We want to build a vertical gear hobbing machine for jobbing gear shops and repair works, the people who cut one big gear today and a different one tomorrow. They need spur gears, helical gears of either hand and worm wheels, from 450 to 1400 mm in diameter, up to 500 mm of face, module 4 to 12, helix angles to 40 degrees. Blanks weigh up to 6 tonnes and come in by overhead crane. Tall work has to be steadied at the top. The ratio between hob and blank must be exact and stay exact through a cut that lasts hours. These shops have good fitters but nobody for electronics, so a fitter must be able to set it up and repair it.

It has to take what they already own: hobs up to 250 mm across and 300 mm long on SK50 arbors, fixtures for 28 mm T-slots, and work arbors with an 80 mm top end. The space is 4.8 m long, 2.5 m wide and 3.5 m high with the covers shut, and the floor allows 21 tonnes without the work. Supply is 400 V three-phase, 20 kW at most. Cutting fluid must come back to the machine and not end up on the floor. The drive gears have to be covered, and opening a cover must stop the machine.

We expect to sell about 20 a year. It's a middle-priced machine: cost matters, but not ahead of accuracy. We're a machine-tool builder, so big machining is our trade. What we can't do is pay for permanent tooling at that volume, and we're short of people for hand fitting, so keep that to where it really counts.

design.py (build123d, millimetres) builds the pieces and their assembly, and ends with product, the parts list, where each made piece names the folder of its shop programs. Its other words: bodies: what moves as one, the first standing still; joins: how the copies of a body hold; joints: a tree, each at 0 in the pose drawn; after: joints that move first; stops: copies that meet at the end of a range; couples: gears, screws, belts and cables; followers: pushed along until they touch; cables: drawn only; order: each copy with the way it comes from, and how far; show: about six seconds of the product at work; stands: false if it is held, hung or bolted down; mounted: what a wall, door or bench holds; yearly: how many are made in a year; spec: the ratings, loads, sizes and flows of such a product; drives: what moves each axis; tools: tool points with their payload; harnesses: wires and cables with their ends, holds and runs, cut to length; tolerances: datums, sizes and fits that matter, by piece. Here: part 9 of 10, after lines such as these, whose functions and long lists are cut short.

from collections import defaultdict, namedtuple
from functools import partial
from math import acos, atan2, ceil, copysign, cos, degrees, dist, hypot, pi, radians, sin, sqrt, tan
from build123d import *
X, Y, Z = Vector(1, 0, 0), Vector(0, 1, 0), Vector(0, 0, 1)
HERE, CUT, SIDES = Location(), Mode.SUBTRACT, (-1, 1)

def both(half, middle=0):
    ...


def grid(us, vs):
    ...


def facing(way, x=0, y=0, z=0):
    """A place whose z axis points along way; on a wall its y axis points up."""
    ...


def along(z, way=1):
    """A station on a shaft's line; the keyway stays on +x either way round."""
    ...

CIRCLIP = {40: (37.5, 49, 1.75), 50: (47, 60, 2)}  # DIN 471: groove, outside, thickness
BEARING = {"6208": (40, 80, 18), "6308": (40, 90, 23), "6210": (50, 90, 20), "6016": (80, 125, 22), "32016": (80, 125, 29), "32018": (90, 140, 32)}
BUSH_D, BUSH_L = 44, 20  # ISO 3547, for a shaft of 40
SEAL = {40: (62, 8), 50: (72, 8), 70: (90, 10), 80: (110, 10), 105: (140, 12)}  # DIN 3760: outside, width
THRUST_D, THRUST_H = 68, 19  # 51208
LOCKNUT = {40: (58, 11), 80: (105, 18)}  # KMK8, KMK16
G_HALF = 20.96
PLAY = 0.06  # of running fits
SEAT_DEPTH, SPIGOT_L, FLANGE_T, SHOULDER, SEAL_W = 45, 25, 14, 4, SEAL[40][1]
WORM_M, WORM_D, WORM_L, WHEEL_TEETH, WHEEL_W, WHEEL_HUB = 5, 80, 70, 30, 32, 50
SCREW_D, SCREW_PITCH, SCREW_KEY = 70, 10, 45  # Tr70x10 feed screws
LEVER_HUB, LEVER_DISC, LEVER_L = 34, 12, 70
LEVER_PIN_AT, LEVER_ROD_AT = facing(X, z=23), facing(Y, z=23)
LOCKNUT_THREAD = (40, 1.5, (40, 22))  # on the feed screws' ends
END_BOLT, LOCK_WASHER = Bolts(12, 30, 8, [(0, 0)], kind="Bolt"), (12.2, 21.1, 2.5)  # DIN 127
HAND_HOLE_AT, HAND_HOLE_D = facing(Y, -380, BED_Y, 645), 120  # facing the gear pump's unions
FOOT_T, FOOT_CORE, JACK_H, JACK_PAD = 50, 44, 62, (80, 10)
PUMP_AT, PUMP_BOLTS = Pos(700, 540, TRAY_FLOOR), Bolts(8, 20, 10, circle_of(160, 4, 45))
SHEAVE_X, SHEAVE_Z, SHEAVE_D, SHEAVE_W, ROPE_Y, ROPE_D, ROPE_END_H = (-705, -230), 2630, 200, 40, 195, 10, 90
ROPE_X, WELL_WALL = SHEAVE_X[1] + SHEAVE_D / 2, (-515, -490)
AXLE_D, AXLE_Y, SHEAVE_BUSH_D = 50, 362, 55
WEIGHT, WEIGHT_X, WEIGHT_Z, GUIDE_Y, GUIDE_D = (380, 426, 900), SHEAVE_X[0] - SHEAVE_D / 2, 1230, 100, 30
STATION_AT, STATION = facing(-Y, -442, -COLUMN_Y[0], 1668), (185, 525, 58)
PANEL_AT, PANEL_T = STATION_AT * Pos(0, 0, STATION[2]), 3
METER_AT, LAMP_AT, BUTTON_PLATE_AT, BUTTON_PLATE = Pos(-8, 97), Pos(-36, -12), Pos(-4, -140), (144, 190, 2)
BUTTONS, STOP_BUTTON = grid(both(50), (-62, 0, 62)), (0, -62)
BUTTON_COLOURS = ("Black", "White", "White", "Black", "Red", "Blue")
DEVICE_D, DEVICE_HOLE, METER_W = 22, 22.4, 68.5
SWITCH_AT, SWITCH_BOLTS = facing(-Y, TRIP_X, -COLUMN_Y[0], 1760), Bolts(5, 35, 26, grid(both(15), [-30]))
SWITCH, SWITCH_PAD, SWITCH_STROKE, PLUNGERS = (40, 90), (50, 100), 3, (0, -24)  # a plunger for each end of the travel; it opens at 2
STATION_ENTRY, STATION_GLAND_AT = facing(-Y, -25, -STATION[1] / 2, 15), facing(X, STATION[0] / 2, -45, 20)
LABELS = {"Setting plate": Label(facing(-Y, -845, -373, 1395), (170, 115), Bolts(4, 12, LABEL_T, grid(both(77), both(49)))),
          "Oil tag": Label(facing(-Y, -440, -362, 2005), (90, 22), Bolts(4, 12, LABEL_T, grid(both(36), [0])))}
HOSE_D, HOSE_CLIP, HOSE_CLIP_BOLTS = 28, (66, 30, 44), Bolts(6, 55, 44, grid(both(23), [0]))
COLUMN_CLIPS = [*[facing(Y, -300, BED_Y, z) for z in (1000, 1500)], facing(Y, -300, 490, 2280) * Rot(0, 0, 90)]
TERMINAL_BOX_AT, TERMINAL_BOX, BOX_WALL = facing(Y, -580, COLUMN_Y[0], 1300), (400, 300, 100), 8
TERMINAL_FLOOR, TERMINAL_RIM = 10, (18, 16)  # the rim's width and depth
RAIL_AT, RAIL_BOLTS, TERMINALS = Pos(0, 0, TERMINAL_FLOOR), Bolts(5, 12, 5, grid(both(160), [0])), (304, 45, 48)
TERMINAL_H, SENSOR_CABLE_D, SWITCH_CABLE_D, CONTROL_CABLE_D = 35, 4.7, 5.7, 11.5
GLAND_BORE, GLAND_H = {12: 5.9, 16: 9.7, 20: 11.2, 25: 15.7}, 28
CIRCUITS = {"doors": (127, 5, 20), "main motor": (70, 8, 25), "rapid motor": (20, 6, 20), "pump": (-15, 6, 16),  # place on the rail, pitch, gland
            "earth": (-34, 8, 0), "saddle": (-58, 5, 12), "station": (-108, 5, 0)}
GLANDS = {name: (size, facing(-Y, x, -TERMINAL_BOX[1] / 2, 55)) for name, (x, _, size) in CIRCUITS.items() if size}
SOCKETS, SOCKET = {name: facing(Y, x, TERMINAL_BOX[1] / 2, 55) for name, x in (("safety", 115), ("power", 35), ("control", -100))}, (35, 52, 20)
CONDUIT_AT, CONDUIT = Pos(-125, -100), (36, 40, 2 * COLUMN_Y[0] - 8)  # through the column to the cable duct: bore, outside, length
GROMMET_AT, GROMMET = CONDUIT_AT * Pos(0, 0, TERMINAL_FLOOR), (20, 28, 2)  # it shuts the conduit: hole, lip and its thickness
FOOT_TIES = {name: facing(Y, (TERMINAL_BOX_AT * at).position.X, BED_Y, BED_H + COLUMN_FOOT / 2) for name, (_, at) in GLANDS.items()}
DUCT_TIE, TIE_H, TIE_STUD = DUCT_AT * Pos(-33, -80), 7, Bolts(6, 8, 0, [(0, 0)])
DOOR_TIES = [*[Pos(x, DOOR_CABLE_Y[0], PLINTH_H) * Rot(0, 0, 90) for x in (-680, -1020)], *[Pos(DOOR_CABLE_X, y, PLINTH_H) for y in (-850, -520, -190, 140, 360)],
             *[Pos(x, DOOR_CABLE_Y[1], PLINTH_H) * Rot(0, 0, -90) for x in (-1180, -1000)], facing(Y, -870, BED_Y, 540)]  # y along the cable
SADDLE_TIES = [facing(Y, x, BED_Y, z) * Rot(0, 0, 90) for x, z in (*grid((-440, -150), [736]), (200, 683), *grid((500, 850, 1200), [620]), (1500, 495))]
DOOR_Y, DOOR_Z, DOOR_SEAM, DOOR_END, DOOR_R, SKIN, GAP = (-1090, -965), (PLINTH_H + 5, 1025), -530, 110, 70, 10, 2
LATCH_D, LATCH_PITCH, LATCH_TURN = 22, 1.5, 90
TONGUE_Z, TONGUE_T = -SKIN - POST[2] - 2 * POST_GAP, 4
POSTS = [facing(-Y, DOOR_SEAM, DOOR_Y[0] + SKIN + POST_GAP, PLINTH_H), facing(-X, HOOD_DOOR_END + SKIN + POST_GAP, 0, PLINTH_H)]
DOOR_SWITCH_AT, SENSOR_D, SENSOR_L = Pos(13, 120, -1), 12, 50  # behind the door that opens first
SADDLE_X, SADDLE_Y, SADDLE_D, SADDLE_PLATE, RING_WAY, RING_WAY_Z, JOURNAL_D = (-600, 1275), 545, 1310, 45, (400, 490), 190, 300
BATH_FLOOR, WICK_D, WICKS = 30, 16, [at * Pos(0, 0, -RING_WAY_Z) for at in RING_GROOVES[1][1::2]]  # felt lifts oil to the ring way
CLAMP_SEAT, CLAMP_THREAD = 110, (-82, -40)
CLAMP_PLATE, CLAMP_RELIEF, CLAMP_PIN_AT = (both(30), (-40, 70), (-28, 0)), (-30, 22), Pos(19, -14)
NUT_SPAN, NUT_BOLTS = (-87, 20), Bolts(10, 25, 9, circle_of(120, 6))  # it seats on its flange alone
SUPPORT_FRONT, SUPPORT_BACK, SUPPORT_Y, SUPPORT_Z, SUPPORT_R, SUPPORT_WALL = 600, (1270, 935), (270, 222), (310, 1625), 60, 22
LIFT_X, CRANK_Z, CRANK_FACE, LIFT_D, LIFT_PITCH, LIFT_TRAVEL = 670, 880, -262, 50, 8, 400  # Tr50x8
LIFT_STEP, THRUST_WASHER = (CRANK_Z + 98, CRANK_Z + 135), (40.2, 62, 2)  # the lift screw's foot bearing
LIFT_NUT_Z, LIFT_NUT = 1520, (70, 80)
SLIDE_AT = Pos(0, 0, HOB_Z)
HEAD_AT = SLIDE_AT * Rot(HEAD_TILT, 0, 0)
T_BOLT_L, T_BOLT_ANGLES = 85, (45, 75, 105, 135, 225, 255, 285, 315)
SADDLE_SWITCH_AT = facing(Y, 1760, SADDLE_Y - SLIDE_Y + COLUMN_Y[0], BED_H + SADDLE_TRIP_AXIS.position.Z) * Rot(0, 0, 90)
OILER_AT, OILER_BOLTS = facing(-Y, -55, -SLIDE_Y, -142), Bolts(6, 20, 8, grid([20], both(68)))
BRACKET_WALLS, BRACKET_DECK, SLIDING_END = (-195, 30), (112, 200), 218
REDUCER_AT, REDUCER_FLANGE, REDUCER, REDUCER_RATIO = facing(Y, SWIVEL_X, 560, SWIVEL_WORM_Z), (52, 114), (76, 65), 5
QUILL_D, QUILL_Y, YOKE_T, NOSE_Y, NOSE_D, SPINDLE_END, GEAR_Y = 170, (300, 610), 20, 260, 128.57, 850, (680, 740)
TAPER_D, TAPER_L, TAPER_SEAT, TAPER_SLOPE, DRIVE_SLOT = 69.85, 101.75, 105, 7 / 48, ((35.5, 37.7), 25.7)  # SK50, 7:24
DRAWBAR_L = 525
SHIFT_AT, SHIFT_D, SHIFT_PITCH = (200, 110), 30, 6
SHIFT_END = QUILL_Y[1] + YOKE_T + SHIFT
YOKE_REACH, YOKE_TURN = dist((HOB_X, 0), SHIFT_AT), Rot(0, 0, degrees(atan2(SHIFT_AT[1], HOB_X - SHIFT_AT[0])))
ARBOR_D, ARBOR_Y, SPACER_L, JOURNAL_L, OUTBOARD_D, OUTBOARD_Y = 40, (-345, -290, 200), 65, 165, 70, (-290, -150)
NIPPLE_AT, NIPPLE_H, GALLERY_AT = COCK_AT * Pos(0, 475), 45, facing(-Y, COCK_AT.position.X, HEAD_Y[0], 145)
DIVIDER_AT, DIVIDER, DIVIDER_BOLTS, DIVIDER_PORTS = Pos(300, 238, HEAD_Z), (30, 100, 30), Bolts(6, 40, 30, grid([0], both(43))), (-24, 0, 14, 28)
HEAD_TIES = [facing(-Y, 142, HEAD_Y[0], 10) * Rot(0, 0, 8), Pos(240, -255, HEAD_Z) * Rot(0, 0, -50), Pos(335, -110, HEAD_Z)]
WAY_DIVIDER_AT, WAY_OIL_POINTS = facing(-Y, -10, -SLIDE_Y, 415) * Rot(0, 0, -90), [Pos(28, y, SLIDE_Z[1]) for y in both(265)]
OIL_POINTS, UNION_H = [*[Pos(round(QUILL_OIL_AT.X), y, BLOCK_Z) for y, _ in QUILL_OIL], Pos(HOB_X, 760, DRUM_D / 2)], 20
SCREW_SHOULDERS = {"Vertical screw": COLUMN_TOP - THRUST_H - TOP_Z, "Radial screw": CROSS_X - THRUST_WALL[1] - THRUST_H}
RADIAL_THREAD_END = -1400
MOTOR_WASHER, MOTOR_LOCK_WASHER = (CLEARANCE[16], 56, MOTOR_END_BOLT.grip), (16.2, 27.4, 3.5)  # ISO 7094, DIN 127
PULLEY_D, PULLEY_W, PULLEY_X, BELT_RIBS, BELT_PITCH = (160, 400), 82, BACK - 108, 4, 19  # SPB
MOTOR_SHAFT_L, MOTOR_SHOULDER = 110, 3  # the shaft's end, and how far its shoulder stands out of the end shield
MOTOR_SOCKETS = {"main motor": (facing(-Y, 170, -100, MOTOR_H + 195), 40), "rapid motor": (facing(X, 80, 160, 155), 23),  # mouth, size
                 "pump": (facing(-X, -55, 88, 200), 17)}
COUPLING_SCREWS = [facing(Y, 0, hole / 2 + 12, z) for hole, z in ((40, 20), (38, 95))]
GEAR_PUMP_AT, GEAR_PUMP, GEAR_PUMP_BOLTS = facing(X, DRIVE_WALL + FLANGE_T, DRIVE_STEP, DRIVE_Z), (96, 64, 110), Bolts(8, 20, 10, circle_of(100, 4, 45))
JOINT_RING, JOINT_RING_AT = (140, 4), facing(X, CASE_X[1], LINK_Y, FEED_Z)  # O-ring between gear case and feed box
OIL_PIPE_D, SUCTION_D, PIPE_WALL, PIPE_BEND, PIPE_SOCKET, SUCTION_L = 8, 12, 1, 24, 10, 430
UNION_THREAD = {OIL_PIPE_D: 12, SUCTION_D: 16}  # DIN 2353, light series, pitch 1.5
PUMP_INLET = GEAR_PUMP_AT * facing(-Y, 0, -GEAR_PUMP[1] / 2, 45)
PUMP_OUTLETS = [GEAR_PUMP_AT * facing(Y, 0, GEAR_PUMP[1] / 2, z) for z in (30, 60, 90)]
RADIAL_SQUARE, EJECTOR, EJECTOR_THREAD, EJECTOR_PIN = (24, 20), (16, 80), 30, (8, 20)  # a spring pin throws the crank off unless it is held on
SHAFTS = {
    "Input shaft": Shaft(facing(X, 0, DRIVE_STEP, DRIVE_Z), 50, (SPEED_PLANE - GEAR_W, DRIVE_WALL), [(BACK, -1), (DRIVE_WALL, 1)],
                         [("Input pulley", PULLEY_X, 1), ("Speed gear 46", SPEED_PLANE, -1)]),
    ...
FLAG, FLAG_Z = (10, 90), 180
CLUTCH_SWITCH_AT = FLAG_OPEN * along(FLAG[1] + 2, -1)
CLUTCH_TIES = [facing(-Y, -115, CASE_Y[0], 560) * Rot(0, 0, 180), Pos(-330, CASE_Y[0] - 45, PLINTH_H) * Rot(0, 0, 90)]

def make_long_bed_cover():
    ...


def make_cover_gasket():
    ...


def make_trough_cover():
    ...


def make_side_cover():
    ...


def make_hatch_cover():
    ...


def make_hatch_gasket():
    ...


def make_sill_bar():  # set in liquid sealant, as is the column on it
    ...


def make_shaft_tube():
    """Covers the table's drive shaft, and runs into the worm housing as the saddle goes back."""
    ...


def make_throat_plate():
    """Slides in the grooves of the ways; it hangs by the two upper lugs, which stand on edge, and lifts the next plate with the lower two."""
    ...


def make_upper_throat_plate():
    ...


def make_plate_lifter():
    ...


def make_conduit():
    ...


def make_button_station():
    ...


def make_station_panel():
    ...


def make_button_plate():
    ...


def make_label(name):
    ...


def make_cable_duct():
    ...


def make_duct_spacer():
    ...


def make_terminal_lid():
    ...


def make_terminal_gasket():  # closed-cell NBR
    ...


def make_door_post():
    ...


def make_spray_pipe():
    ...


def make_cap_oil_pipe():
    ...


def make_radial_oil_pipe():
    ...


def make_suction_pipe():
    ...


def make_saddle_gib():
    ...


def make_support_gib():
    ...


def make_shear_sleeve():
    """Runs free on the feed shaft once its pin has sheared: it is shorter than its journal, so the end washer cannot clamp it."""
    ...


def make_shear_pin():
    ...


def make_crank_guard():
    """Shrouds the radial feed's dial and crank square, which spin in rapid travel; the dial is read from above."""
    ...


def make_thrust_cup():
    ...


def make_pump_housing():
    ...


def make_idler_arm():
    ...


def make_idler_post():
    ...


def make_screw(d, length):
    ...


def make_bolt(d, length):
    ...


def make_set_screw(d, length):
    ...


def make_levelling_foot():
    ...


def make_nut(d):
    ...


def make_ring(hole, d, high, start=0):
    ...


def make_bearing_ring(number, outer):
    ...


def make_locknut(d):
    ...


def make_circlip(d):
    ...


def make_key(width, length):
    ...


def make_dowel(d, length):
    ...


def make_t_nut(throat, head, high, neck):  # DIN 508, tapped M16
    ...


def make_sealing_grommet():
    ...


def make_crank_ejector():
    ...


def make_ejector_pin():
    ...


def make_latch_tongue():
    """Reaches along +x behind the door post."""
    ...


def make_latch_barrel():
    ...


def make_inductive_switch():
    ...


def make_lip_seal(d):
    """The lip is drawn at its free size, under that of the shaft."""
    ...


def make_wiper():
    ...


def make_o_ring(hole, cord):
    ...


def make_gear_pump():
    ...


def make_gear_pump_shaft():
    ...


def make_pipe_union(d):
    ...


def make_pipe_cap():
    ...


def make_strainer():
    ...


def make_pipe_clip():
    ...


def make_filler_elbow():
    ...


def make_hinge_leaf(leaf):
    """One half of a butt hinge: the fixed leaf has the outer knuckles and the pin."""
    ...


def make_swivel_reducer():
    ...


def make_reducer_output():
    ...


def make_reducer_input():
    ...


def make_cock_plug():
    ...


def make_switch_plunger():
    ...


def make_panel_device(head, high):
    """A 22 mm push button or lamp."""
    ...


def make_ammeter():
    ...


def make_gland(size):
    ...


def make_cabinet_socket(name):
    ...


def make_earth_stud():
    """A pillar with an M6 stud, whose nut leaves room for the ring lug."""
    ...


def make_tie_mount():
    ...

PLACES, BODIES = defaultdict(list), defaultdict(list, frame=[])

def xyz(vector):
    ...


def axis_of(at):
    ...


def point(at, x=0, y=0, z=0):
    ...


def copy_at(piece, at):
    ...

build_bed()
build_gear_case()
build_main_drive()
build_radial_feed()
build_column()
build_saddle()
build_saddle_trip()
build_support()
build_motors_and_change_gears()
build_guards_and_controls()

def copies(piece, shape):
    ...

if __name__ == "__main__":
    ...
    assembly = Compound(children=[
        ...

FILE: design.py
        *copies("Button station", make_button_station()),  # Button station
        *copies("Station panel", make_station_panel()),  # Station panel
        *copies("Button plate", make_button_plate()),  # Button plate
        *copies("Setting plate", make_label("Setting plate")),  # Setting plate
        *copies("Oil tag", make_label("Oil tag")),  # Oil tag
        *copies("Ammeter", make_ammeter()),  # Ammeter
        *copies("Duct spacer", make_duct_spacer()),  # Duct spacer
        *copies("Cable duct", make_cable_duct()),  # Cable duct
        *copies("Terminal lid", make_terminal_lid()),  # Terminal lid
        *copies("Long bed cover", make_long_bed_cover()),  # Long bed cover
        *copies("Cover gasket", make_cover_gasket()),  # Cover gasket
        *copies("Sill bar", make_sill_bar()),  # Sill bar
        *copies("Door post", make_door_post()),  # Door post
        *copies("Spray pipe", make_spray_pipe()),  # Spray pipe
        *copies("Radial oil pipe", make_radial_oil_pipe()),  # Radial oil pipe
        *copies("Cap oil pipe", make_cap_oil_pipe()),  # Cap oil pipe
        *copies("Suction pipe", make_suction_pipe()),  # Suction pipe
        *copies("Pump housing", make_pump_housing()),  # Pump housing
        *copies("Latch barrel", make_latch_barrel()),  # Latch barrel
        *copies("Door switch", make_inductive_switch()),  # Door switch
        *copies("Clutch switch", make_inductive_switch()),  # Clutch switch
        *copies("Dowel 10x90", make_dowel(*FLAG)),  # Dowel 10x90
        *copies("Gear pump", make_gear_pump()),  # Gear pump
        *copies("Gear pump shaft", make_gear_pump_shaft()),  # Gear pump shaft
        *copies("Strainer", make_strainer()),  # Strainer
        *copies("Pipe clip", make_pipe_clip()),  # Pipe clip
        *copies("Filler elbow", make_filler_elbow()),  # Filler elbow

        *copies("Pipe union 8", make_pipe_union(OIL_PIPE_D)),  # Pipe union 8
        *copies("Pipe union 12", make_pipe_union(SUCTION_D)),  # Pipe union 12
        *copies("Pipe cap", make_pipe_cap()),  # Pipe cap
        *copies("Oil wick", make_ring(0, WICK_D, RING_WAY_Z, BATH_FLOOR)),  # Oil wick
        *copies("Shaft tube", make_shaft_tube()),  # Shaft tube
        *copies("Sealing cap 100", make_ring(0, 100, 12)),  # Sealing cap 100
        *copies("Joint ring", make_o_ring(*JOINT_RING)),  # Joint ring
        *copies("Thrust washer", make_ring(*THRUST_WASHER)),  # Thrust washer
        *copies("Lock washer", make_ring(*LOCK_WASHER)),  # Lock washer
        *copies("Motor washer", make_ring(*MOTOR_WASHER)),  # Motor washer
        *copies("Motor lock washer", make_ring(*MOTOR_LOCK_WASHER)),  # Motor lock washer
        *copies("Dowel 16x90", make_dowel(16, 90)),  # Dowel 16x90
        *copies("Levelling foot", make_levelling_foot()),  # Levelling foot
        *copies("Latch tongue", make_latch_tongue()),  # Latch tongue
        *copies("Screw M6x12", make_screw(6, 12)),  # Screw M6x12
        *copies("Throat plate", make_throat_plate()),  # Throat plate
        *copies("Conduit", make_conduit()),  # Conduit
        *copies("Saddle gib", make_saddle_gib()),  # Saddle gib
        *copies("Support gib", make_support_gib()),  # Support gib
        *copies("Wiper", make_wiper()),  # Wiper
        *copies("Cock plug", make_cock_plug()),  # Cock plug
        *copies("Switch plunger", make_switch_plunger()),  # Switch plunger
        *copies("Power socket", make_cabinet_socket("power")),  # Power socket
        *copies("Control socket", make_cabinet_socket("control")),  # Control socket
        *copies("Safety socket", make_cabinet_socket("safety")),  # Safety socket
        *copies("Earth stud", make_earth_stud()),  # Earth stud
        *copies("Tie mount", make_tie_mount()),  # Tie mount
        *copies("Sheave bush", make_ring(AXLE_D, SHEAVE_BUSH_D, SHEAVE_W)),  # Sheave bush
        *copies("Lip seal 90", make_lip_seal(70)),  # Lip seal 90
        *copies("Lip seal 110", make_lip_seal(80)),  # Lip seal 110
        *copies("Lip seal 140", make_lip_seal(105)),  # Lip seal 140
        *copies("Gland M12", make_gland(12)),  # Gland M12
        *copies("Gland M16", make_gland(16)),  # Gland M16
        *copies("Screw M4x12", make_screw(4, 12)),  # Screw M4x12
        *copies("Set screw M12x50", make_set_screw(12, 50)),  # Set screw M12x50
        *copies("Set screw M20x20", make_set_screw(20, 20)),  # Set screw M20x20
        *copies("Thrust cup", make_thrust_cup()),  # Thrust cup
        *copies("Upper throat plate", make_upper_throat_plate()),  # Upper throat plate
        *copies("Plate lifter", make_plate_lifter()),  # Plate lifter
        *copies("Bearing 6016 inner", make_bearing_ring("6016", False)),  # Bearing 6016 inner
        *copies("Bearing 6016 outer", make_bearing_ring("6016", True)),  # Bearing 6016 outer
        *copies("Bearing 6208 inner", make_bearing_ring("6208", False)),  # Bearing 6208 inner
        *copies("Bearing 6208 outer", make_bearing_ring("6208", True)),  # Bearing 6208 outer
        *copies("Bearing 6210 inner", make_bearing_ring("6210", False)),  # Bearing 6210 inner
        *copies("Bearing 6210 outer", make_bearing_ring("6210", True)),  # Bearing 6210 outer
        *copies("Bearing 32016 inner", make_bearing_ring("32016", False)),  # Bearing 32016 inner
        *copies("Bearing 32016 outer", make_bearing_ring("32016", True)),  # Bearing 32016 outer
        *copies("Bearing 32018 inner", make_bearing_ring("32018", False)),  # Bearing 32018 inner
        *copies("Bearing 32018 outer", make_bearing_ring("32018", True)),  # Bearing 32018 outer
        *copies("Black button", make_panel_device(24, 17)),  # Black button
        *copies("Blue button", make_panel_device(24, 17)),  # Blue button
        *copies("Bolt M12x30", make_bolt(12, 30)),  # Bolt M12x30
        *copies("Bolt M12x40", make_bolt(12, 40)),  # Bolt M12x40
        *copies("Bolt M16x35", make_bolt(16, 35)),  # Bolt M16x35
        *copies("Bolt M16x45", make_bolt(16, 45)),  # Bolt M16x45
        *copies("Bolt M16x50", make_bolt(16, 50)),  # Bolt M16x50
        *copies("Bolt M16x70", make_bolt(16, 70)),  # Bolt M16x70
        *copies("Bolt M20x50", make_bolt(20, 50)),  # Bolt M20x50
        *copies("Circlip 40", make_circlip(40)),  # Circlip 40
        *copies("Circlip 50", make_circlip(50)),  # Circlip 50
        *copies("Collar nut", make_ring(DEVICE_D, 30, 8)),  # Collar nut
        *copies("Dowel 6x16", make_dowel(6, 16)),  # Dowel 6x16
        *copies("Dowel 6x36", make_dowel(6, 36)),  # Dowel 6x36
        *copies("Dowel 8x32", make_dowel(8, 32)),  # Dowel 8x32
        *copies("Dowel 6x40", make_dowel(6, 40)),  # Dowel 6x40
        *copies("Dowel 16x40", make_dowel(16, 40)),  # Dowel 16x40
        *copies("Gland M20", make_gland(20)),  # Gland M20
        *copies("Gland M25", make_gland(25)),  # Gland M25
        *copies("Hinge door leaf", make_hinge_leaf(1)),  # Hinge door leaf
        *copies("Hinge frame leaf", make_hinge_leaf(0)),  # Hinge frame leaf
        *copies("Key 10x45", make_key(10, 45)),  # Key 10x45
        *copies("Key 10x125", make_key(10, 125)),  # Key 10x125
        *copies("Key 12x32", make_key(12, 32)),  # Key 12x32
        *copies("Key 12x45", make_key(12, 45)),  # Key 12x45
        *copies("Key 12x56", make_key(12, 56)),  # Key 12x56
        *copies("Key 14x32", make_key(14, 32)),  # Key 14x32
        *copies("Key 14x70", make_key(14, 70)),  # Key 14x70
        *copies("Key 18x32", make_key(18, 32)),  # Key 18x32
        *copies("Key 22x32", make_key(22, 32)),  # Key 22x32
        *copies("Key 22x110", make_key(22, 110)),  # Key 22x110
        *copies("Lip seal 62", make_lip_seal(40)),  # Lip seal 62
        *copies("Lip seal 72", make_lip_seal(50)),  # Lip seal 72
        *copies("Locknut KM8", make_locknut(40)),  # Locknut KM8
        *copies("Locknut KM16", make_locknut(80)),  # Locknut KM16
        *copies("Nut M16", make_nut(16)),  # Nut M16
        *copies("Nut M20", make_nut(20)),  # Nut M20
        *copies("Nut M36", make_nut(36)),  # Nut M36
        *copies("Pilot lamp", make_panel_device(24, 17)),  # Pilot lamp
        *copies("Plain bush", make_ring(40 + PLAY, BUSH_D, BUSH_L)),  # Plain bush
        *copies("Red button", make_panel_device(24, 17)),  # Red button
        *copies("Screw M5x12", make_screw(5, 12)),  # Screw M5x12
        *copies("Screw M5x35", make_screw(5, 35)),  # Screw M5x35
        *copies("Screw M6x10", make_screw(6, 10)),  # Screw M6x10
        *copies("Screw M6x16", make_screw(6, 16)),  # Screw M6x16
        *copies("Screw M6x20", make_screw(6, 20)),  # Screw M6x20
        *copies("Screw M6x25", make_screw(6, 25)),  # Screw M6x25
        *copies("Screw M6x30", make_screw(6, 30)),  # Screw M6x30
        *copies("Screw M6x40", make_screw(6, 40)),  # Screw M6x40
        *copies("Screw M6x50", make_screw(6, 50)),  # Screw M6x50
        *copies("Screw M6x55", make_screw(6, 55)),  # Screw M6x55
        *copies("Screw M8x16", make_screw(8, 16)),  # Screw M8x16
        *copies("Screw M8x20", make_screw(8, 20)),  # Screw M8x20
        *copies("Screw M8x25", make_screw(8, 25)),  # Screw M8x25
        *copies("Screw M8x35", make_screw(8, 35)),  # Screw M8x35
        *copies("Screw M8x100", make_screw(8, 100)),  # Screw M8x100
        *copies("Screw M10x25", make_screw(10, 25)),  # Screw M10x25
        *copies("Screw M10x30", make_screw(10, 30)),  # Screw M10x30
        *copies("Screw M10x35", make_screw(10, 35)),  # Screw M10x35
        *copies("Screw M10x100", make_screw(10, 100)),  # Screw M10x100
        *copies("Screw M12x35", make_screw(12, 35)),  # Screw M12x35
        *copies("Screw M12x40", make_screw(12, 40)),  # Screw M12x40
        *copies("Screw M12x45", make_screw(12, 45)),  # Screw M12x45
        *copies("Screw M16x35", make_screw(16, 35)),  # Screw M16x35
        *copies("Screw M16x40", make_screw(16, 40)),  # Screw M16x40
        *copies("Screw M16x50", make_screw(16, 50)),  # Screw M16x50
        *copies("Screw M16x55", make_screw(16, 55)),  # Screw M16x55
        *copies("Screw M16x80", make_screw(16, 80)),  # Screw M16x80
        *copies("Screw M16x90", make_screw(16, 90)),  # Screw M16x90
        *copies("Screw M20x110", make_screw(20, 110)),  # Screw M20x110
        *copies("Screw M24x90", make_screw(24, 90)),  # Screw M24x90
        *copies("Sealing cap 62", make_ring(0, 62, SEAL_W)),  # Sealing cap 62
        *copies("Set screw M8x12", make_set_screw(8, 12)),  # Set screw M8x12
        *copies("Set screw M12x25", make_set_screw(12, 25)),  # Set screw M12x25
        *copies("Stop button", make_panel_device(50, 34)),  # Stop button
        *copies("T-nut 18", make_t_nut(18, 28, 10, 10)),  # T-nut 18
        *copies("T-nut 28", make_t_nut(28, 44, 18, 18)),  # T-nut 28
        *copies("Thrust bearing seat", make_ring(42, THRUST_D, THRUST_H / 2)),  # Thrust bearing seat
        *copies("Thrust bearing washer", make_ring(40, THRUST_D - 1, THRUST_H, THRUST_H / 2)),  # Thrust bearing washer
        *copies("Washer M20", make_ring(21, 37, 3)),  # Washer M20
        *copies("White button", make_panel_device(24, 17)),  # White button
        *copies("Trough cover", make_trough_cover()),  # Trough cover
        *copies("Hatch cover", make_hatch_cover()),  # Hatch cover
        *copies("Side cover", make_side_cover()),  # Side cover
        *copies("Sealing grommet", make_sealing_grommet()),  # Sealing grommet
        *copies("Hatch gasket", make_hatch_gasket()),  # Hatch gasket
        *copies("Terminal gasket", make_terminal_gasket()),  # Terminal gasket
        *copies("Shear sleeve", make_shear_sleeve()),  # Shear sleeve
        *copies("Shear pin", make_shear_pin()),  # Shear pin
        *copies("Idler arm", make_idler_arm()),  # Idler arm
        *copies("Idler post", make_idler_post()),  # Idler post
        *copies("Crank guard", make_crank_guard()),  # Crank guard
        *copies("Crank ejector", make_crank_ejector()),  # Crank ejector
        *copies("Ejector pin", make_ejector_pin()),  # Ejector pin
        *copies("Swivel reducer", make_swivel_reducer()),  # Swivel reducer
        *copies("Reducer output", make_reducer_output()),  # Reducer output
        *copies("Reducer input", make_reducer_input()),  # Reducer input
        *copies("Idler washer", make_ring(*MOTOR_WASHER)),  # Idler washer
        *copies("Sealing cap 120", make_ring(0, HAND_HOLE_D, 12)),  # Sealing cap 120
        *copies("Bearing 6308 inner", make_bearing_ring("6308", False)),  # Bearing 6308 inner
        *copies("Bearing 6308 outer", make_bearing_ring("6308", True)),  # Bearing 6308 outer
        *copies("Bolt M16x110", make_bolt(16, 110)),  # Bolt M16x110
        *copies("Dowel 8x40", make_dowel(8, 40)),  # Dowel 8x40
        *copies("Key 10x28", make_key(10, 28)),  # Key 10x28
        *copies("Screw M5x16", make_screw(5, 16)),  # Screw M5x16
    ])

PAINT, DARK = "#7fa8a3 paint", "#3c3a38 paint"


def made(material, finish, *pieces):
    return {piece: {"folder": piece.lower().replace(" ", "_").replace("-", "_"), "material": material, "finish": finish} for piece in pieces}


def bought(name, finish="steel", material="steel C45", **words):
    return {"bought": name, "finish": finish, "material": material, **words}


def thread(male, d, pitch, span, at=HERE):
    return {"male": male, "d": d, "pitch": pitch, "from": xyz(point(at, z=span[0])), "to": xyz(point(at, z=span[1]))}


def sizes_of(kind):
    return [piece.removeprefix(kind) for piece in PLACES if piece.startswith(kind) and piece[len(kind)].isdigit()]


SLIP_TORQUE = 14  # N m: it keeps the rapid motor from overloading keys, nuts and thrust bearings
MAIN_MOTOR = "three-phase motor IEC 160L B3, 400 V 11 kW 970 rpm, with thermistors and spring-applied brake 150 N m"
RAPID_MOTOR = "three-phase brake motor IEC 132M B5, 400 V 5.5 kW 960 rpm, with lockable hand release"
PLUNGER, BUTT_HINGE, THRUST_BEARING = "spring plunger M8, 30 N", "butt hinge 60 x 52", "thrust ball bearing 51208"
SWIVEL_REDUCER = f"planetary reducer {REDUCER_RATIO}:1 for hand operation, 400 N m, squares 17"
CRANK_EJECTOR = "long-stroke spring plunger M16, stroke 20, 20 to 80 N"
LATCH = "quarter-turn cam latch M22 with mushroom knob and spring detent"
GEAR_OIL_PUMP = "reversible lubricating gear pump 8 cm3 with relief valve 3 bar, three outlets"  # 3 l/min at the input shaft's 388 rpm
COCK, LIMIT_SWITCH = "plug cock G1/2 with 22 mm cutting-ring socket", "limit switch 24 V with two roller plungers, a break contact each, with lead"
DEVICE_THREAD = [thread(True, DEVICE_D, 1, (0, -18))]

PIECES = {
    **made("cast iron GJL-300", PAINT, "Bed", "Column", "Saddle", "Hob slide", "Hob head", "Spindle cap", "Support column", "Support slide", "Support arm",
           "Slide bracket"),
    **made("cast iron", PAINT, "Column cap", "Cap lid", "Bevel box", "Bevel box cover", "Gear case", "Gear case lid", "Tool tray", "Lever box", "Gear chamber",
           "Left door", "Right door", "Hood", "Front hood door", "Rear hood door", "Feed box", "Feed box lid", "Motor bell", "End bracket", "Screw end cover",
           "Sump lid", "Filler lid", "Drum cover", "Bearing housing 40", "Bearing housing 50", "Pump housing"),
    **made("cast iron GJL-300", "cast iron", "Table", "Outboard support", "Worm sleeve", "Worm end sleeve", "Worm cap", "Neck housing", "Sheave", "Counterweight", "Bevel carrier",
           "Motor pulley", "Input pulley", "Slide gib", "Saddle gib", "Support gib", "Window frame", "Short shifter bush", "Long shifter bush"),
    **made("ductile iron GJS-600", "cast iron", "Flywheel", "Differential cage"),
    **made("aluminium A356", PAINT, "Button station", "Terminal box"),
    **made("mild steel S235", PAINT, "Bed cover", "Long bed cover", "Trough cover", "Hatch cover", "Side cover", "Door post", "Shaft guard", "Station panel",
           "Cable duct", "Terminal lid", "Motor plate"),
    **made("mild steel S235", DARK, "Drip gutter", "Gutter end", "Gutter spout", "Gutter stay"),
    **made("mild steel S235", "#7b6d66 paint", "Way cover", "Throat plate", "Upper throat plate", "Plate lifter"),
    **made("mild steel S235", "blackened steel", "Trip arm", "Quadrant", "Idler arm", "Idler post", "Shaft tube"),
    **made("mild steel S235", "steel", "Fixture plate", "Riser", "Coolant pipe", "Coolant nozzle", "Sheave spacer", "Duct spacer",
           "Spray pipe", "Radial oil pipe", "Cap oil pipe", "Suction pipe", "Conduit", "Sill bar", "Table shim", "Mesh shim", "Bearing shim", "Shear pin"),
    **made("aluminium 5052-H32", "aluminium", "Button plate", *LABELS),
    **made("acrylic", "clear", "Window pane"),
    **made("rubber NBR", "black rubber", "Window gasket", "Cover gasket", "Hatch gasket"),
    **made("foam", "black rubber", "Terminal gasket"),
    **made("aluminium 6061-T6", PAINT, "Crank guard"),
    **made("steel C45", "steel", "Input shaft", "Main shaft", "Differential shaft", "Index shaft", "Take-off shaft", "Lead shaft", "Feed shaft", "Stub shaft",
           "Outside shaft", "Top shaft", "Link shaft", "Cross shaft", "Crank shaft", "Lift screw", "Vertical screw", "Radial screw", "Shift screw",
           "Muff", "End washer", "Saddle stop", "Slide stop", "Shift stop", "Saddle keeper", "Slide keeper", "Saddle clamp", "Clamp handle",
           "Hold-down ring", "Guide rod", "Sheave axle", "Clamp plate", "Gear spacer", "Shear sleeve",
           "Hinge pin", "Lock pin", "Trip rod", "Saddle trip rod", "Trip dog", "Quill", "Shift cap", "Shift dial", "Radial dial", "Clamp bar", "Gear stud", "Shaft collar",
           "Short shifter", "Long shifter", "Lever hub", "Change gear 48", "Change gear 72", "Change gear 80"),
    **made("alloy steel 42CrMo4", "steel", "Spline shaft", "Table drive shaft", "Head shaft", "Drawbar", "Spindle gear", "Speed gear 46", "Speed gear 60",
           "Speed gear 74", "Differential gear", "Swivel shaft", "Lever rod"),
    "Vertical dial": {"folder": "radial_dial", "material": "steel C45", "finish": "steel"},
    **made("case-hardening steel 16MnCr5", "steel", "Hob spindle", "Hob arbor", "Arbor spacer", "Arbor journal", "Drive tenon", "Pinion shaft", "Drive bevel",
           "Sliding bevel", "Feed bevel", "Clutch bevel", "Sun bevel", "Planet bevel", "Planet pin", "Feed worm", "Swivel worm", "Clutch sleeve", "Clutch hub"),
    **made("nitriding steel 31CrMoV9", "steel", "Index worm"),  # a quench would warp its thread by more than the backlash
    **made("high-speed steel M2", "steel", "Hob"),
    **made("bronze CuSn12", "bronze", "Index wheel", "Screw wheel", "Cage wheel", "Clutch wheel", "Swivel wheel", "Feed nut", "Lift nut", "Shift yoke",
           "Table bush", "Arm bush", "Outboard bush", "Cage bush", "Crank bush", "Stud sleeve", "Thrust cup"),
    # Set screws, rope terminals and the screws of turning pieces go in with thread locker
    **{kind + size: {"bought": standard + size} for kind, standard in (("Screw M", "ISO4762 M"), ("Bolt M", "ISO4017 M"), ("Set screw M", "ISO4026 M"),
       ("Nut M", "ISO4032 M"), ("Washer M", "ISO7089 M"), ("Dowel ", "ISO2338 ")) for size in sizes_of(kind)},
    **{f"Key {size}": bought(f"parallel key DIN 6885 A {size}") for size in sizes_of("Key ")},
    **{f"Circlip {d}": bought(f"circlip DIN 471 {d}", "blackened steel", "spring steel", flexible=True) for d in CIRCLIP},
    **{f"Bearing {number} {ring}": {"bought": f"BEARING {number}"} if number[0] == "6" else bought(f"taper roller bearing {number}", material="bearing steel 100Cr6")
       for number, ring in grid(BEARING, ("inner", "outer"))},
    **{f"Thrust bearing {half}": bought(THRUST_BEARING, material="bearing steel 100Cr6") for half in ("seat", "washer")},
    **{f"Lip seal {outside}": bought(f"shaft seal DIN 3760 {d}x{outside}x{width}", "black rubber", "rubber NBR") for d, (outside, width) in SEAL.items()},
    **{f"Sealing cap {d}": bought(f"sealing cap {d}x{width}", "black rubber", "rubber NBR") for d, width in ((62, 8), (100, 12), (HAND_HOLE_D, 12))},
    **{f"Gland M{size}": bought(f"cable gland M{size}x1.5", "grey plastic", "PA6", threads=[thread(True, size, 1.5, (0, -8))]) for size in GLAND_BORE},
    **{f"{colour} button": bought(f"22 mm push button 24 V, {colour.lower()}", f"{colour.lower()} plastic", "PA6", grams=40, threads=DEVICE_THREAD)
       for colour in BUTTON_COLOURS},
    **{f"Hinge {leaf} leaf": bought(BUTT_HINGE, PAINT, "mild steel S235") for leaf in ("frame", "door")},
    "Locknut KM8": bought("locknut KMK8 with locking insert", threads=[thread(False, 40, 1.5, (0, LOCKNUT[40][1]))]),
    "Locknut KM16": bought("locknut KMK16 with locking insert", threads=[thread(False, 80, 2, (0, LOCKNUT[80][1]))]),
    "T-bolt": bought("T-slot bolt DIN 787 M20x22", "blackened steel", threads=[thread(True, 20, 2.5, (T_BOLT_L, 30))]),
    "T-nut 18": bought("T-slot nut DIN 508 M16x18", "blackened steel", threads=[thread(False, 16, 2, (10, -10))]),
    "T-nut 28": bought("T-slot nut DIN 508 M16x28", "blackened steel", threads=[thread(False, 16, 2, (18, -18))]),
    "Rope terminal": bought("swageless stud terminal M16 for 10 mm wire rope", threads=[thread(True, 16, 2, (0, -27))]),
    "Spring plunger": bought(PLUNGER, "blackened steel", threads=[thread(True, 8, 1.25, (17, 1))]),
    "Plunger nose": bought(PLUNGER),
    "Ball knob": bought("ball knob DIN 319 M10", "black plastic", "bakelite", threads=[thread(False, 10, 1.5, (0, 17))]),
    "Latch barrel": bought(LATCH, "blackened steel", "zinc", threads=[thread(True, LATCH_D, LATCH_PITCH, (0, -SKIN - 6))]),
    "Door knob": bought(LATCH, "black plastic", "zinc", grams=150, threads=[thread(False, 6, 1, (TONGUE_Z - 3.5, TONGUE_Z + 11))]),
    "Latch tongue": bought("tongue 40 for quarter-turn latch, square 8", "zinc steel", "mild steel S235"),
    "Door switch": bought("inductive safety switch M12x1, 24 V, with lead", "steel", "brass CW617N", grams=60, threads=[thread(True, SENSOR_D, 1, (0, -40))]),
    "Clutch switch": bought("inductive switch M12x1, 24 V, oil-tight, with lead", "steel", "brass CW617N", grams=60, threads=[thread(True, SENSOR_D, 1, (0, -40))]),
    "Gear pump": bought(GEAR_OIL_PUMP, "cast iron", "cast iron", grams=3200, threads=[
        thread(False, UNION_THREAD[d], 1.5, (0, -14), GEAR_PUMP_AT.inverse() * at) for d, at in ((SUCTION_D, PUMP_INLET), *grid([OIL_PIPE_D], PUMP_OUTLETS))]),
    "Gear pump shaft": bought(GEAR_OIL_PUMP),
    **{f"Pipe union {d}": bought(f"cutting-ring union DIN 2353 L{d} M{size}x1.5", threads=[thread(True, size, 1.5, (0, -12))]) for d, size in UNION_THREAD.items()},
    "Strainer": bought("suction strainer 90 um with cutting-ring socket L12", grams=200),
    "Pipe cap": bought("blanking cap with cutting ring DIN 2353 L8"),
    "Oil wick": bought("felt oil wick 16", "#d8d2c0 plastic", "felt"),
    "Pipe clip": bought("pipe saddle for 8 mm", "aluminium", "aluminium A380"),
    "Filler elbow": bought("elbow filler and breather G1/2", threads=[thread(True, G_HALF, 1.814, (0, -14))]),
    "Joint ring": {"bought": "ORING 140x4", "material": "rubber NBR"},
    "Thrust washer": bought("thrust washer ISO 6525 40x62x2", "bronze", "bronze CuSn12"),
    "Lock washer": bought("spring lock washer DIN 127 M12", "blackened steel", "spring steel"),
    **{name: bought("large washer ISO 7094 M16") for name in ("Motor washer", "Idler washer")},
    "Motor lock washer": bought("spring lock washer DIN 127 M16", "blackened steel", "spring steel"),
    "Main motor": bought(MAIN_MOTOR, PAINT, "cast iron", grams=155000),
    "Main motor shaft": bought(MAIN_MOTOR, threads=[thread(False, 16, 2, (MOTOR_SHAFT_L, MOTOR_SHAFT_L - 36))]),
    "Rapid motor": bought(RAPID_MOTOR, PAINT, "cast iron", grams=85000),
    "Rapid motor shaft": bought(RAPID_MOTOR),
    "Slip coupling": bought(f"friction torque limiter with jaw coupling, set to {SLIP_TORQUE} N m, bores 40 and 38", grams=4500,
                            threads=[thread(False, 8, 1.25, (2, -11), at) for at in COUPLING_SCREWS]),
    "Levelling foot": bought("levelling screw M24 with hexagon socket and swivel pad 80", "blackened steel", threads=[thread(True, 24, 3, (JACK_H, JACK_PAD[1]))]),
    "Pilot bush": bought("sintered bronze bush 40x50x20, oil-impregnated", "bronze", "sintered bronze"),
    "Swivel washer": bought("bronze thrust washer ISO 6525 26x44x1.5", "bronze", "bronze CuSn12"),
    "Sealing grommet": bought("push-in sealing grommet 20, IP67, for cables of 10 to 14", "black rubber", "rubber NBR"),
    "Swivel reducer": bought(SWIVEL_REDUCER, PAINT, grams=1800),
    "Reducer output": bought(SWIVEL_REDUCER),
    "Reducer input": bought(SWIVEL_REDUCER),
    "Crank ejector": bought(CRANK_EJECTOR, "blackened steel", threads=[thread(True, EJECTOR[0], 2, (0, -EJECTOR_THREAD))]),
    "Ejector pin": bought(CRANK_EJECTOR),
    "Belt": bought("banded V-belt 4 SPB 2000", "black rubber", "rubber CR"),
    "Coolant pump": bought("immersion coolant pump 400 V 0.37 kW, 60 l/min", PAINT, "cast iron", grams=11000),
    "Oil pump": bought("hand lubricating pump, 0.5 l", PAINT, "aluminium A380", grams=1400),
    "Coolant cock": bought(COCK, "steel", "brass CW617N", threads=[thread(True, G_HALF, 1.814, (0, -14))]),
    "Cock plug": bought(COCK, "steel", "brass CW617N"),
    "Hose nipple": bought("hose nipple G1/2", threads=[thread(True, G_HALF, 1.814, (0, -14))]),
    "Hose clip": bought("pipe clamp DIN 3015, 28", "black plastic", "PA6"),
    "Screw plug": bought("screw plug DIN 910 G1/2", threads=[thread(True, G_HALF, 1.814, (0, -14))]),
    "Socket plug": bought("socket plug DIN 906 R1/2", threads=[thread(True, G_HALF, 1.814, (0, -10))]),
    "Sight glass": bought("oil sight glass G1/2", "brass", "brass CW617N", threads=[thread(True, G_HALF, 1.814, (0, -10))]),
    "Oil cup": bought("drip oiler G1/2, 140 ml", "blackened steel", grams=400, threads=[thread(True, G_HALF, 1.814, (0, -14))]),
    "Oil divider": bought("oil distributor with three metering outlets", "brass", "brass CW617N"),
    "Oil union": bought("tube union M10x1 for 6 mm", "brass", "brass CW617N", threads=[thread(True, 10, 1, (0, -8))]),
    "Limit switch": bought(LIMIT_SWITCH, "grey paint", "zinc", grams=250),
    "Switch plunger": bought(LIMIT_SWITCH),
    **{f"{name} socket": bought(f"heavy-duty connector, bulkhead housing 6B with coding pins and {insert}", "grey paint", "aluminium A380", grams=180)
       for name, insert in (("Power", "modular insert, 500 V 40 A"), ("Control", "24-pole insert, 250 V 10 A"), ("Safety", "10-pole insert, 250 V 16 A"))},
    "Earth stud": bought("earth stud M8 / M6 with nut", "brass", "brass CW617N", threads=[thread(True, 8, 1.25, (0, -22))]),
    "Tie mount": bought("cable tie mount with M6 stud", "black plastic", "PA6", threads=[thread(True, TIE_STUD.d, 1, (0, -TIE_STUD.length))]),
    "Wiper": bought("way wiper 180 on a steel strip", "black rubber", "rubber PU"),
    "Sheave bush": bought("wrapped plain bush ISO 3547 50x55x40", "bronze", "bronze CuSn12"),
    "Collar nut": bought("collar nut M22x1 for panel devices", "black plastic", "PA6", threads=[thread(False, DEVICE_D, 1, (0, 8))]),
    "Plain bush": bought("wrapped plain bush ISO 3547 40x44x20", "bronze", "bronze CuSn12"),
    "Stop button": bought("22 mm emergency stop button 24 V", "red plastic", "PA6", grams=70, threads=DEVICE_THREAD),
    "Pilot lamp": bought("22 mm pilot lamp 24 V", "dark grey plastic", "PA6", grams=30, threads=DEVICE_THREAD),
    "Ammeter": bought("panel ammeter 72 x 72 for a 30 A current transformer", "#d8d2c0 plastic", "ABS", grams=200),
    "Terminal rail": bought("terminal blocks on DIN rail 35, 400 V", "grey plastic", "PA6", grams=600),
}

# Threads between made pieces
for piece, threads in {
    "Vertical screw": [thread(True, SCREW_D, SCREW_PITCH, (SHAFTS["Vertical screw"].ends[0], -400)), thread(True, *LOCKNUT_THREAD)],
    "Radial screw": [thread(True, SCREW_D, SCREW_PITCH, (RADIAL_THREAD_END, SCREW_SHOULDERS["Radial screw"])), thread(True, *LOCKNUT_THREAD)],
    "Feed nut": [thread(False, SCREW_D, SCREW_PITCH, NUT_SPAN)],
    "Lift screw": [thread(True, LIFT_D, LIFT_PITCH, (LIFT_STEP[1] + THRUST_WASHER[2], SUPPORT_Z[1] - 45))],
    "Lift nut": [thread(False, LIFT_D, LIFT_PITCH, both(LIFT_NUT[1] / 2))],
    "Shift screw": [thread(True, SHIFT_D, SHIFT_PITCH, (SHIFT_END, SHIFT_END - 80))],
    "Shift yoke": [thread(False, SHIFT_D, SHIFT_PITCH, (QUILL_Y[1], QUILL_Y[1] + YOKE_T), Pos(YOKE_REACH, 0))],
    "Saddle clamp": [thread(True, 20, 2.5, CLAMP_THREAD)],
    "Clamp plate": [thread(False, 20, 2.5, (-1, CLAMP_PLATE[2][0]))],
    "Hob spindle": [thread(True, 80, 2, (GEAR_Y[1] + 18, GEAR_Y[1] - 2))],
    "Sliding bevel": [thread(True, 80, 2, (SLIDING_END, BRACKET_DECK[1]))],
    "Drawbar": [thread(True, 24, 3, (-DRAWBAR_L, 55 - DRAWBAR_L))],
    "Hob arbor": [thread(False, 24, 3, (NOSE_Y + TAPER_L, NOSE_Y + TAPER_L - 50)), thread(True, 36, 4, (ARBOR_Y[0], ARBOR_Y[1] - 8))],
    "Lever rod": [thread(True, 10, 1.5, (12, 22)), thread(True, 10, 1.5, (LEVER_L + 14, LEVER_L))],
    "Lever hub": [thread(False, 10, 1.5, (22, 11), LEVER_ROD_AT)],
}.items():
    PIECES[piece]["threads"] = threads

MAIN_TORQUE, MAIN_RPM, RAPID_RPM = 108, 970, 960
WORK_KG, CUTTING_FORCE = 7000, 12000  # the force on this hob of module 8, in steel
MAIN_RATIO = PULLEY_D[1] / PULLEY_D[0] * 74 / 46  # motor to head shaft; the hob turns at a fifth of that, 48 rpm
FEED_FORCE = SLIP_TORQUE * WHEEL_TEETH * 2000 * pi / SCREW_PITCH * 0.15  # worm 0.5, screw 0.3


def lead(body, at, way, x=0, y=0, z=0):
    """A point of a hose or rope, with its direction, in the coordinates of a place."""
    return [body, xyz(point(at, x, y, z)), xyz(point(at, *way) - at.position)]


ROPES = [[lead("vertical feed", SLIDE_AT, Z, ROPE_X, y, BRACKET_DECK[1] + ROPE_END_H), lead("frame", HERE, Z, ROPE_X, y, SHEAVE_Z),
          *[lead("frame", HERE, -X, x, y, SHEAVE_Z + SHEAVE_D / 2) for x in SHEAVE_X[::-1]], lead("frame", HERE, -Z, WEIGHT_X, y, SHEAVE_Z),
          lead("counterweight", HERE, -Z, WEIGHT_X, y, WEIGHT_Z + WEIGHT[2] + ROPE_END_H)] for y in both(ROPE_Y)]
OIL_LINES = [[lead("head swivel", HEAD_AT * DIVIDER_AT, Z, 0, y, DIVIDER[2]), lead("head swivel", HEAD_AT * at, Y + X / 2, -40, -50, 65),
              lead("head swivel", HEAD_AT * at, -Z, z=UNION_H)] for y, at in zip(DIVIDER_PORTS[:0:-1], OIL_POINTS)]
WAY_PORTS = [lead("vertical feed", SLIDE_AT * WAY_DIVIDER_AT, -X, -DIVIDER[0] / 2, y, DIVIDER[2] / 2) for y in DIVIDER_PORTS[:1:-1]]
WAY_UNIONS = [lead("vertical feed", SLIDE_AT * at, -Z, z=UNION_H) for at in WAY_OIL_POINTS]
OIL_LINES += [[lead("vertical feed", SLIDE_AT * OILER_AT, Y, -25, 60, 50), lead("vertical feed", SLIDE_AT, Z, -80, -510, 200),
               lead("vertical feed", SLIDE_AT * WAY_DIVIDER_AT, -Z, 0, DIVIDER_PORTS[0], DIVIDER[2])],
              [WAY_PORTS[0], *[lead("vertical feed", SLIDE_AT, way, 28, y, z) for way, y, z in ((Z, -483, 670), (Y, -430, 725), (Y, -295, 725))], WAY_UNIONS[0]],
              [WAY_PORTS[1], *[lead("vertical feed", SLIDE_AT, way, 6, y, z) for way, y, z in ((Z, -483, 650), (Y, -440, 700), (Y, -170, 700))],
               *[lead("vertical feed", SLIDE_AT, way, 70, y, z) for way, y, z in ((Y, 0, 600), (Z, 135, 660))],
               lead("vertical feed", SLIDE_AT, Y, 28, 230, 730), WAY_UNIONS[1]]]


def wire_end(on, by, at, **words):
    """Wires leave along the z axis of a place, and stand in a row along its x axis."""
    return {"on": on, "by": by, "at": xyz(at.position), "out": xyz(axis_of(at)), "row": xyz(Plane(at).x_dir), **words}


def rail_end(circuit, side):
    x, pitch, _ = CIRCUITS[circuit]
    at = Plane((x, side * TERMINALS[1] / 2, TERMINAL_H), x_dir=X, z_dir=side * Y).location
    return wire_end("Terminal rail-1", "ferrule", TERMINAL_BOX_AT * RAIL_AT * at, pitch=pitch)


def switch_lead(at):
    return wire_end(copy_at("Limit switch", at), "lead", at * facing(-Y, 0, -SWITCH[1] / 2, SWITCH_BOLTS.grip / 2))


def passing(at, **words):
    return {"at": xyz(at.position), "along": xyz(axis_of(at)), **words}


def tie(at, d):
    return passing(at * facing(Y, z=TIE_H + d / 2), tie=copy_at("Tie mount", at))


def gland(size, at):
    return passing(at * Pos(0, 0, (GLAND_H - BOX_WALL) / 2), by=copy_at(f"Gland M{size}", at))


def cable(kind, d, ends, cores, first=1):
    return {"kind": kind, "d": d, "from": ends[0], "to": ends[1],
            "cores": [[net, str(first + k), str(1 + k), f"{colour} {size} mm2", amps] for k, (net, size, colour, amps) in enumerate(cores)]}

def run(way, *lengths):
    """Ends, holds and points in turn, with the free length from each end or hold to the next."""
    left = list(lengths)
    return [item for step in way for item in ([step, left.pop(0)] if isinstance(step, str) and left else [step])]


def from_the_box(circuit, d):
    """The holds of a cable under the terminal box."""
    size, at = GLANDS[circuit]
    return {"gland": gland(size, TERMINAL_BOX_AT * at), "foot": tie(FOOT_TIES[circuit], d)}


def motor_harness(circuit, motor, place, kind, d, pins, lengths, ties=(), via=()):
    socket, size = MOTOR_SOCKETS[circuit]
    ties = {f"tie {k + 1}": tie(at, d) for k, at in enumerate(ties)}
    return {"name": circuit.capitalize(), "ends": {"rail": rail_end(circuit, -1), "motor": wire_end(motor, f"M{size} {pins}", place * socket)},
            "holds": {**from_the_box(circuit, d), **ties}, "runs": [run(["rail", "gland", "foot", *ties, *via, "motor"], *lengths)],
            "cables": [cable(kind, d, ("rail", "motor"), CORES[circuit])]}


def door_harness():
    """The cables of the three interlocks: the clutch's joins the gear chamber's at the first tie, and the hood's at the sixth."""
    ties = {f"tie {k + 1}": tie(at, SENSOR_CABLE_D * (2 if k < 5 else 2.2)) for k, at in enumerate(DOOR_TIES)}
    branch = {f"clutch tie {k + 1}": tie(at, SENSOR_CABLE_D) for k, at in enumerate(CLUTCH_TIES)}
    places = {"chamber": ("Door switch", POSTS[0] * DOOR_SWITCH_AT), "hood": ("Door switch", POSTS[1] * DOOR_SWITCH_AT), "clutch": ("Clutch switch", CLUTCH_SWITCH_AT)}
    switches = {name: wire_end(copy_at(piece, at), "lead", at * along(-SENSOR_L, -1)) for name, (piece, at) in places.items()}
    return {"name": "Doors", "ends": {"rail": rail_end("doors", -1), **switches}, "holds": {**from_the_box("doors", 2.2 * SENSOR_CABLE_D), **ties, **branch},
            "runs": [run(["chamber", *ties, "foot", "gland", "rail"], 235, 355, 345, 340, 340, 340, 230, 165, 190, 235, 325, 370, 140), run(["hood", "tie 6"], 275),
                     run(["clutch", *branch, "tie 1"], 175, 320, 375)],
            "cables": [cable("3x0.34 sensor cable", SENSOR_CABLE_D, ("rail", name), CORES["doors"][3 * k:3 * k + 3], 3 * k + 1) for k, name in enumerate(switches)]}


def saddle_harness():
    """Along the back of the bed to the limit switch of the radial feed."""
    ties = {f"tie {k + 1}": tie(at, SWITCH_CABLE_D) for k, at in enumerate(SADDLE_TIES)}
    return {"name": "Saddle switch", "ends": {"rail": rail_end("saddle", -1), "switch": switch_lead(SADDLE_SWITCH_AT)},
            "holds": {**from_the_box("saddle", SWITCH_CABLE_D), **ties},
            "runs": [run(["rail", "gland", "foot", *ties, "switch"], 140, 370, 110, 300, 365, 320, 365, 365, 345, 230)],
            "cables": [cable("3x0.75 control cable", SWITCH_CABLE_D, ("rail", "switch"), CORES["saddle"])]}


def station_harness():
    """The control cable passes through the column; in the station its cores go to the devices, and two are spliced to the limit switch's lead."""
    buttons = {f"button {k + 1}": (f"{colour} button", BUTTON_PLATE_AT * Pos(*at, BUTTON_PLATE[2]), -X * copysign(1, at[0]))
               for k, (colour, at) in enumerate(zip(BUTTON_COLOURS, BUTTONS))}
    devices = {**buttons, "stop": ("Stop button", BUTTON_PLATE_AT * Pos(*STOP_BUTTON, BUTTON_PLATE[2]), Y), "lamp": ("Pilot lamp", LAMP_AT, -Y),
               "meter": ("Ammeter", METER_AT, -Y)}
    face = PANEL_AT * Pos(0, 0, PANEL_T)
    ends = {name: wire_end(copy_at(piece, face * at), "screw", face * at * facing(way, z=-34) * Pos(0, 0, (METER_W if name == "meter" else DEVICE_D) / 2), pitch=6)
            for name, (piece, at, way) in devices.items()}
    core = {net: f"cable.{k + 1}" for k, (net, *_) in enumerate(CORES["station"])}
    fed = [core["+24V"], *[f"{name}.1" for name in buttons], "lead.1"]
    splices = {net.lower(): passing(STATION_AT * facing(Y, x, -40, 15), by="splice") for net, x in zip(SLIDE_LIMITS, (-12, 4))}
    wires = [*[("+24V", a, b) for a, b in zip(fed, fed[1:])],
             *[(net, end, f"{net.lower()}.1") for k, net in enumerate(SLIDE_LIMITS) for end in (core[net], f"lead.{k + 2}")],
             *[(net, core[net], f"{name}.2") for net, name in zip(BUTTON_NETS, buttons)],
             *[(net, core[net], f"{name}.{k + 1}") for name, nets in DEVICE_NETS.items() for k, net in enumerate(nets)]]
    conduit = [xyz(point(TERMINAL_BOX_AT * CONDUIT_AT, z=-z)) for z in range(110, CONDUIT[2] - 20, 50)]
    return {"name": "Station",
            "ends": {"rail": rail_end("station", -1), "switch": switch_lead(SWITCH_AT), **ends, **splices,
                     "cable": passing(STATION_AT * facing(Y, -27, -185, 15), by="strip"), "lead": passing(STATION_AT * facing(-X, 50, -45, 20), by="strip")},
            "holds": {"box": passing(TERMINAL_BOX_AT * GROMMET_AT * Pos(0, 0, 1 - TERMINAL_FLOOR), by="Sealing grommet-1"),
                      "duct": tie(DUCT_TIE, CONTROL_CABLE_D), "gland": gland(12, STATION_AT * STATION_GLAND_AT),
                      "lower": passing(STATION_AT * facing(Y, -10, -145, 15)), "upper": passing(STATION_AT * facing(Y, -4, -105, 15))},
            "runs": [run(["rail", "box", *conduit, "duct", "cable", "lower", "upper"], 106, 915, 160, 46, 42), run(["switch", "gland", "lead", "upper"], 115, 53, 90),
                     *[run([name, "upper"], 72) for name in splices],
                     *[run([name, "lower" if at.position.Y < -150 else "upper"], length)
                       for (name, (_, at, _)), length in zip(devices.items(), (80, 60, 52, 85, 60, 52, 49, 95, 175))]],
            "wires": [[*wire, "0.75 mm2 black", 1] for wire in wires],
            "cables": [cable("16x0.75 control cable", CONTROL_CABLE_D, ("rail", "cable"), CORES["station"]),
                       cable("3x0.75 control cable", SWITCH_CABLE_D, ("switch", "lead"), [(net, 0.75, "black", 1) for net in ("+24V", *SLIDE_LIMITS)])]}


def socket_links(circuit, socket, rows, length):
    """Single wires from the rail up to rows of a socket's insert."""
    at, cores = TERMINAL_BOX_AT * SOCKETS[socket], CORES[circuit]
    across = ceil(len(cores) / len(rows))
    pins = {str(k + 1): xyz(point(at, ((across - 1) / 2 - k // len(rows)) * (SOCKET[0] - 2) / across, rows[k % len(rows)], -SOCKET[2])) for k in range(len(cores))}
    insert = wire_end(f"{socket.capitalize()} socket-1", "screw", at * facing(-Z, 0, sum(rows) / len(rows), -SOCKET[2]), pins=pins, keyed="coding pins")
    return {"name": f"{circuit.capitalize()} links", "ends": {"rail": rail_end(circuit, 1), "socket": insert}, "runs": [run(["rail", "socket"], length)],
            "wires": [[net, f"rail.{k + 1}", f"socket.{k + 1}", f"{size} mm2 {colour}", amps] for k, (net, size, colour, amps) in enumerate(cores)]}


def coolant_hose():
    """From the pump up the back of the column, and in a free arch to the head."""
    clips = {f"clip {k + 1}": passing(at * facing(Y, z=HOSE_CLIP[2] / 2), by=copy_at("Hose clip", at)) for k, at in enumerate(COLUMN_CLIPS)}
    return {"name": "Coolant hose", "holds": clips,
            "ends": {"pump": wire_end("Coolant pump-1", "fitting", PUMP_AT * facing(-X, -85, 0, 40)),
                     "head": wire_end("Hob head-1", "fitting", HEAD_AT * NIPPLE_AT * Pos(0, 0, NIPPLE_H), drawn="Hose nipple-1")},
            "runs": [run(["pump", [250, 540, 400], [50, 520, 680], *clips, "head"], 1320, 505, 950, 1250)],
            "cables": [{"kind": "black rubber hose", "d": HOSE_D, "from": "pump", "to": "head"}]}


def oil_hose():
    """From the hand pump to the head's divider, in a conduit whose loop lets the head swivel."""
    loop = [xyz(point(SLIDE_AT, *at)) for at in ((-20, -530, -380), (130, -500, -330))]
    ties = {f"tie {k + 1}": tie(HEAD_AT * at, 23) for k, at in enumerate(HEAD_TIES)}
    return {"name": "Oil hose", "holds": ties,
            "ends": {"pump": wire_end("Oil pump-1", "fitting", SLIDE_AT * OILER_AT * facing(-Y, 0, -60, 50)),
                     "head": wire_end("Oil divider-1", "fitting", HEAD_AT * DIVIDER_AT * Pos(0, DIVIDER_PORTS[0], DIVIDER[2]))},
            "runs": [{"via": run(["pump", *loop, *ties, "head"], 930, 325, 186, 395), "cover": "grey conduit 17"}],
            "cables": [{"kind": "PU hose", "d": 8, "from": "pump", "to": "head"}]}


def phases(motor, size, amps):
    return [*[(f"{phase}{motor}", size, colour, amps) for phase, colour in zip("UVW", ("brown", "black", "grey"))], ("PE", size, "green-yellow", 0)]


BUTTON_NETS = ("INCH", "RAPID_DOWN", "RAPID_UP", "START", "HALT", "COOLANT")
SLIDE_LIMITS = ("BOTTOM", "TOP")
DEVICE_NETS = {"stop": ("STOP1", "STOP2"), "lamp": ("READY", "0V"), "meter": ("CT1", "CT2")}
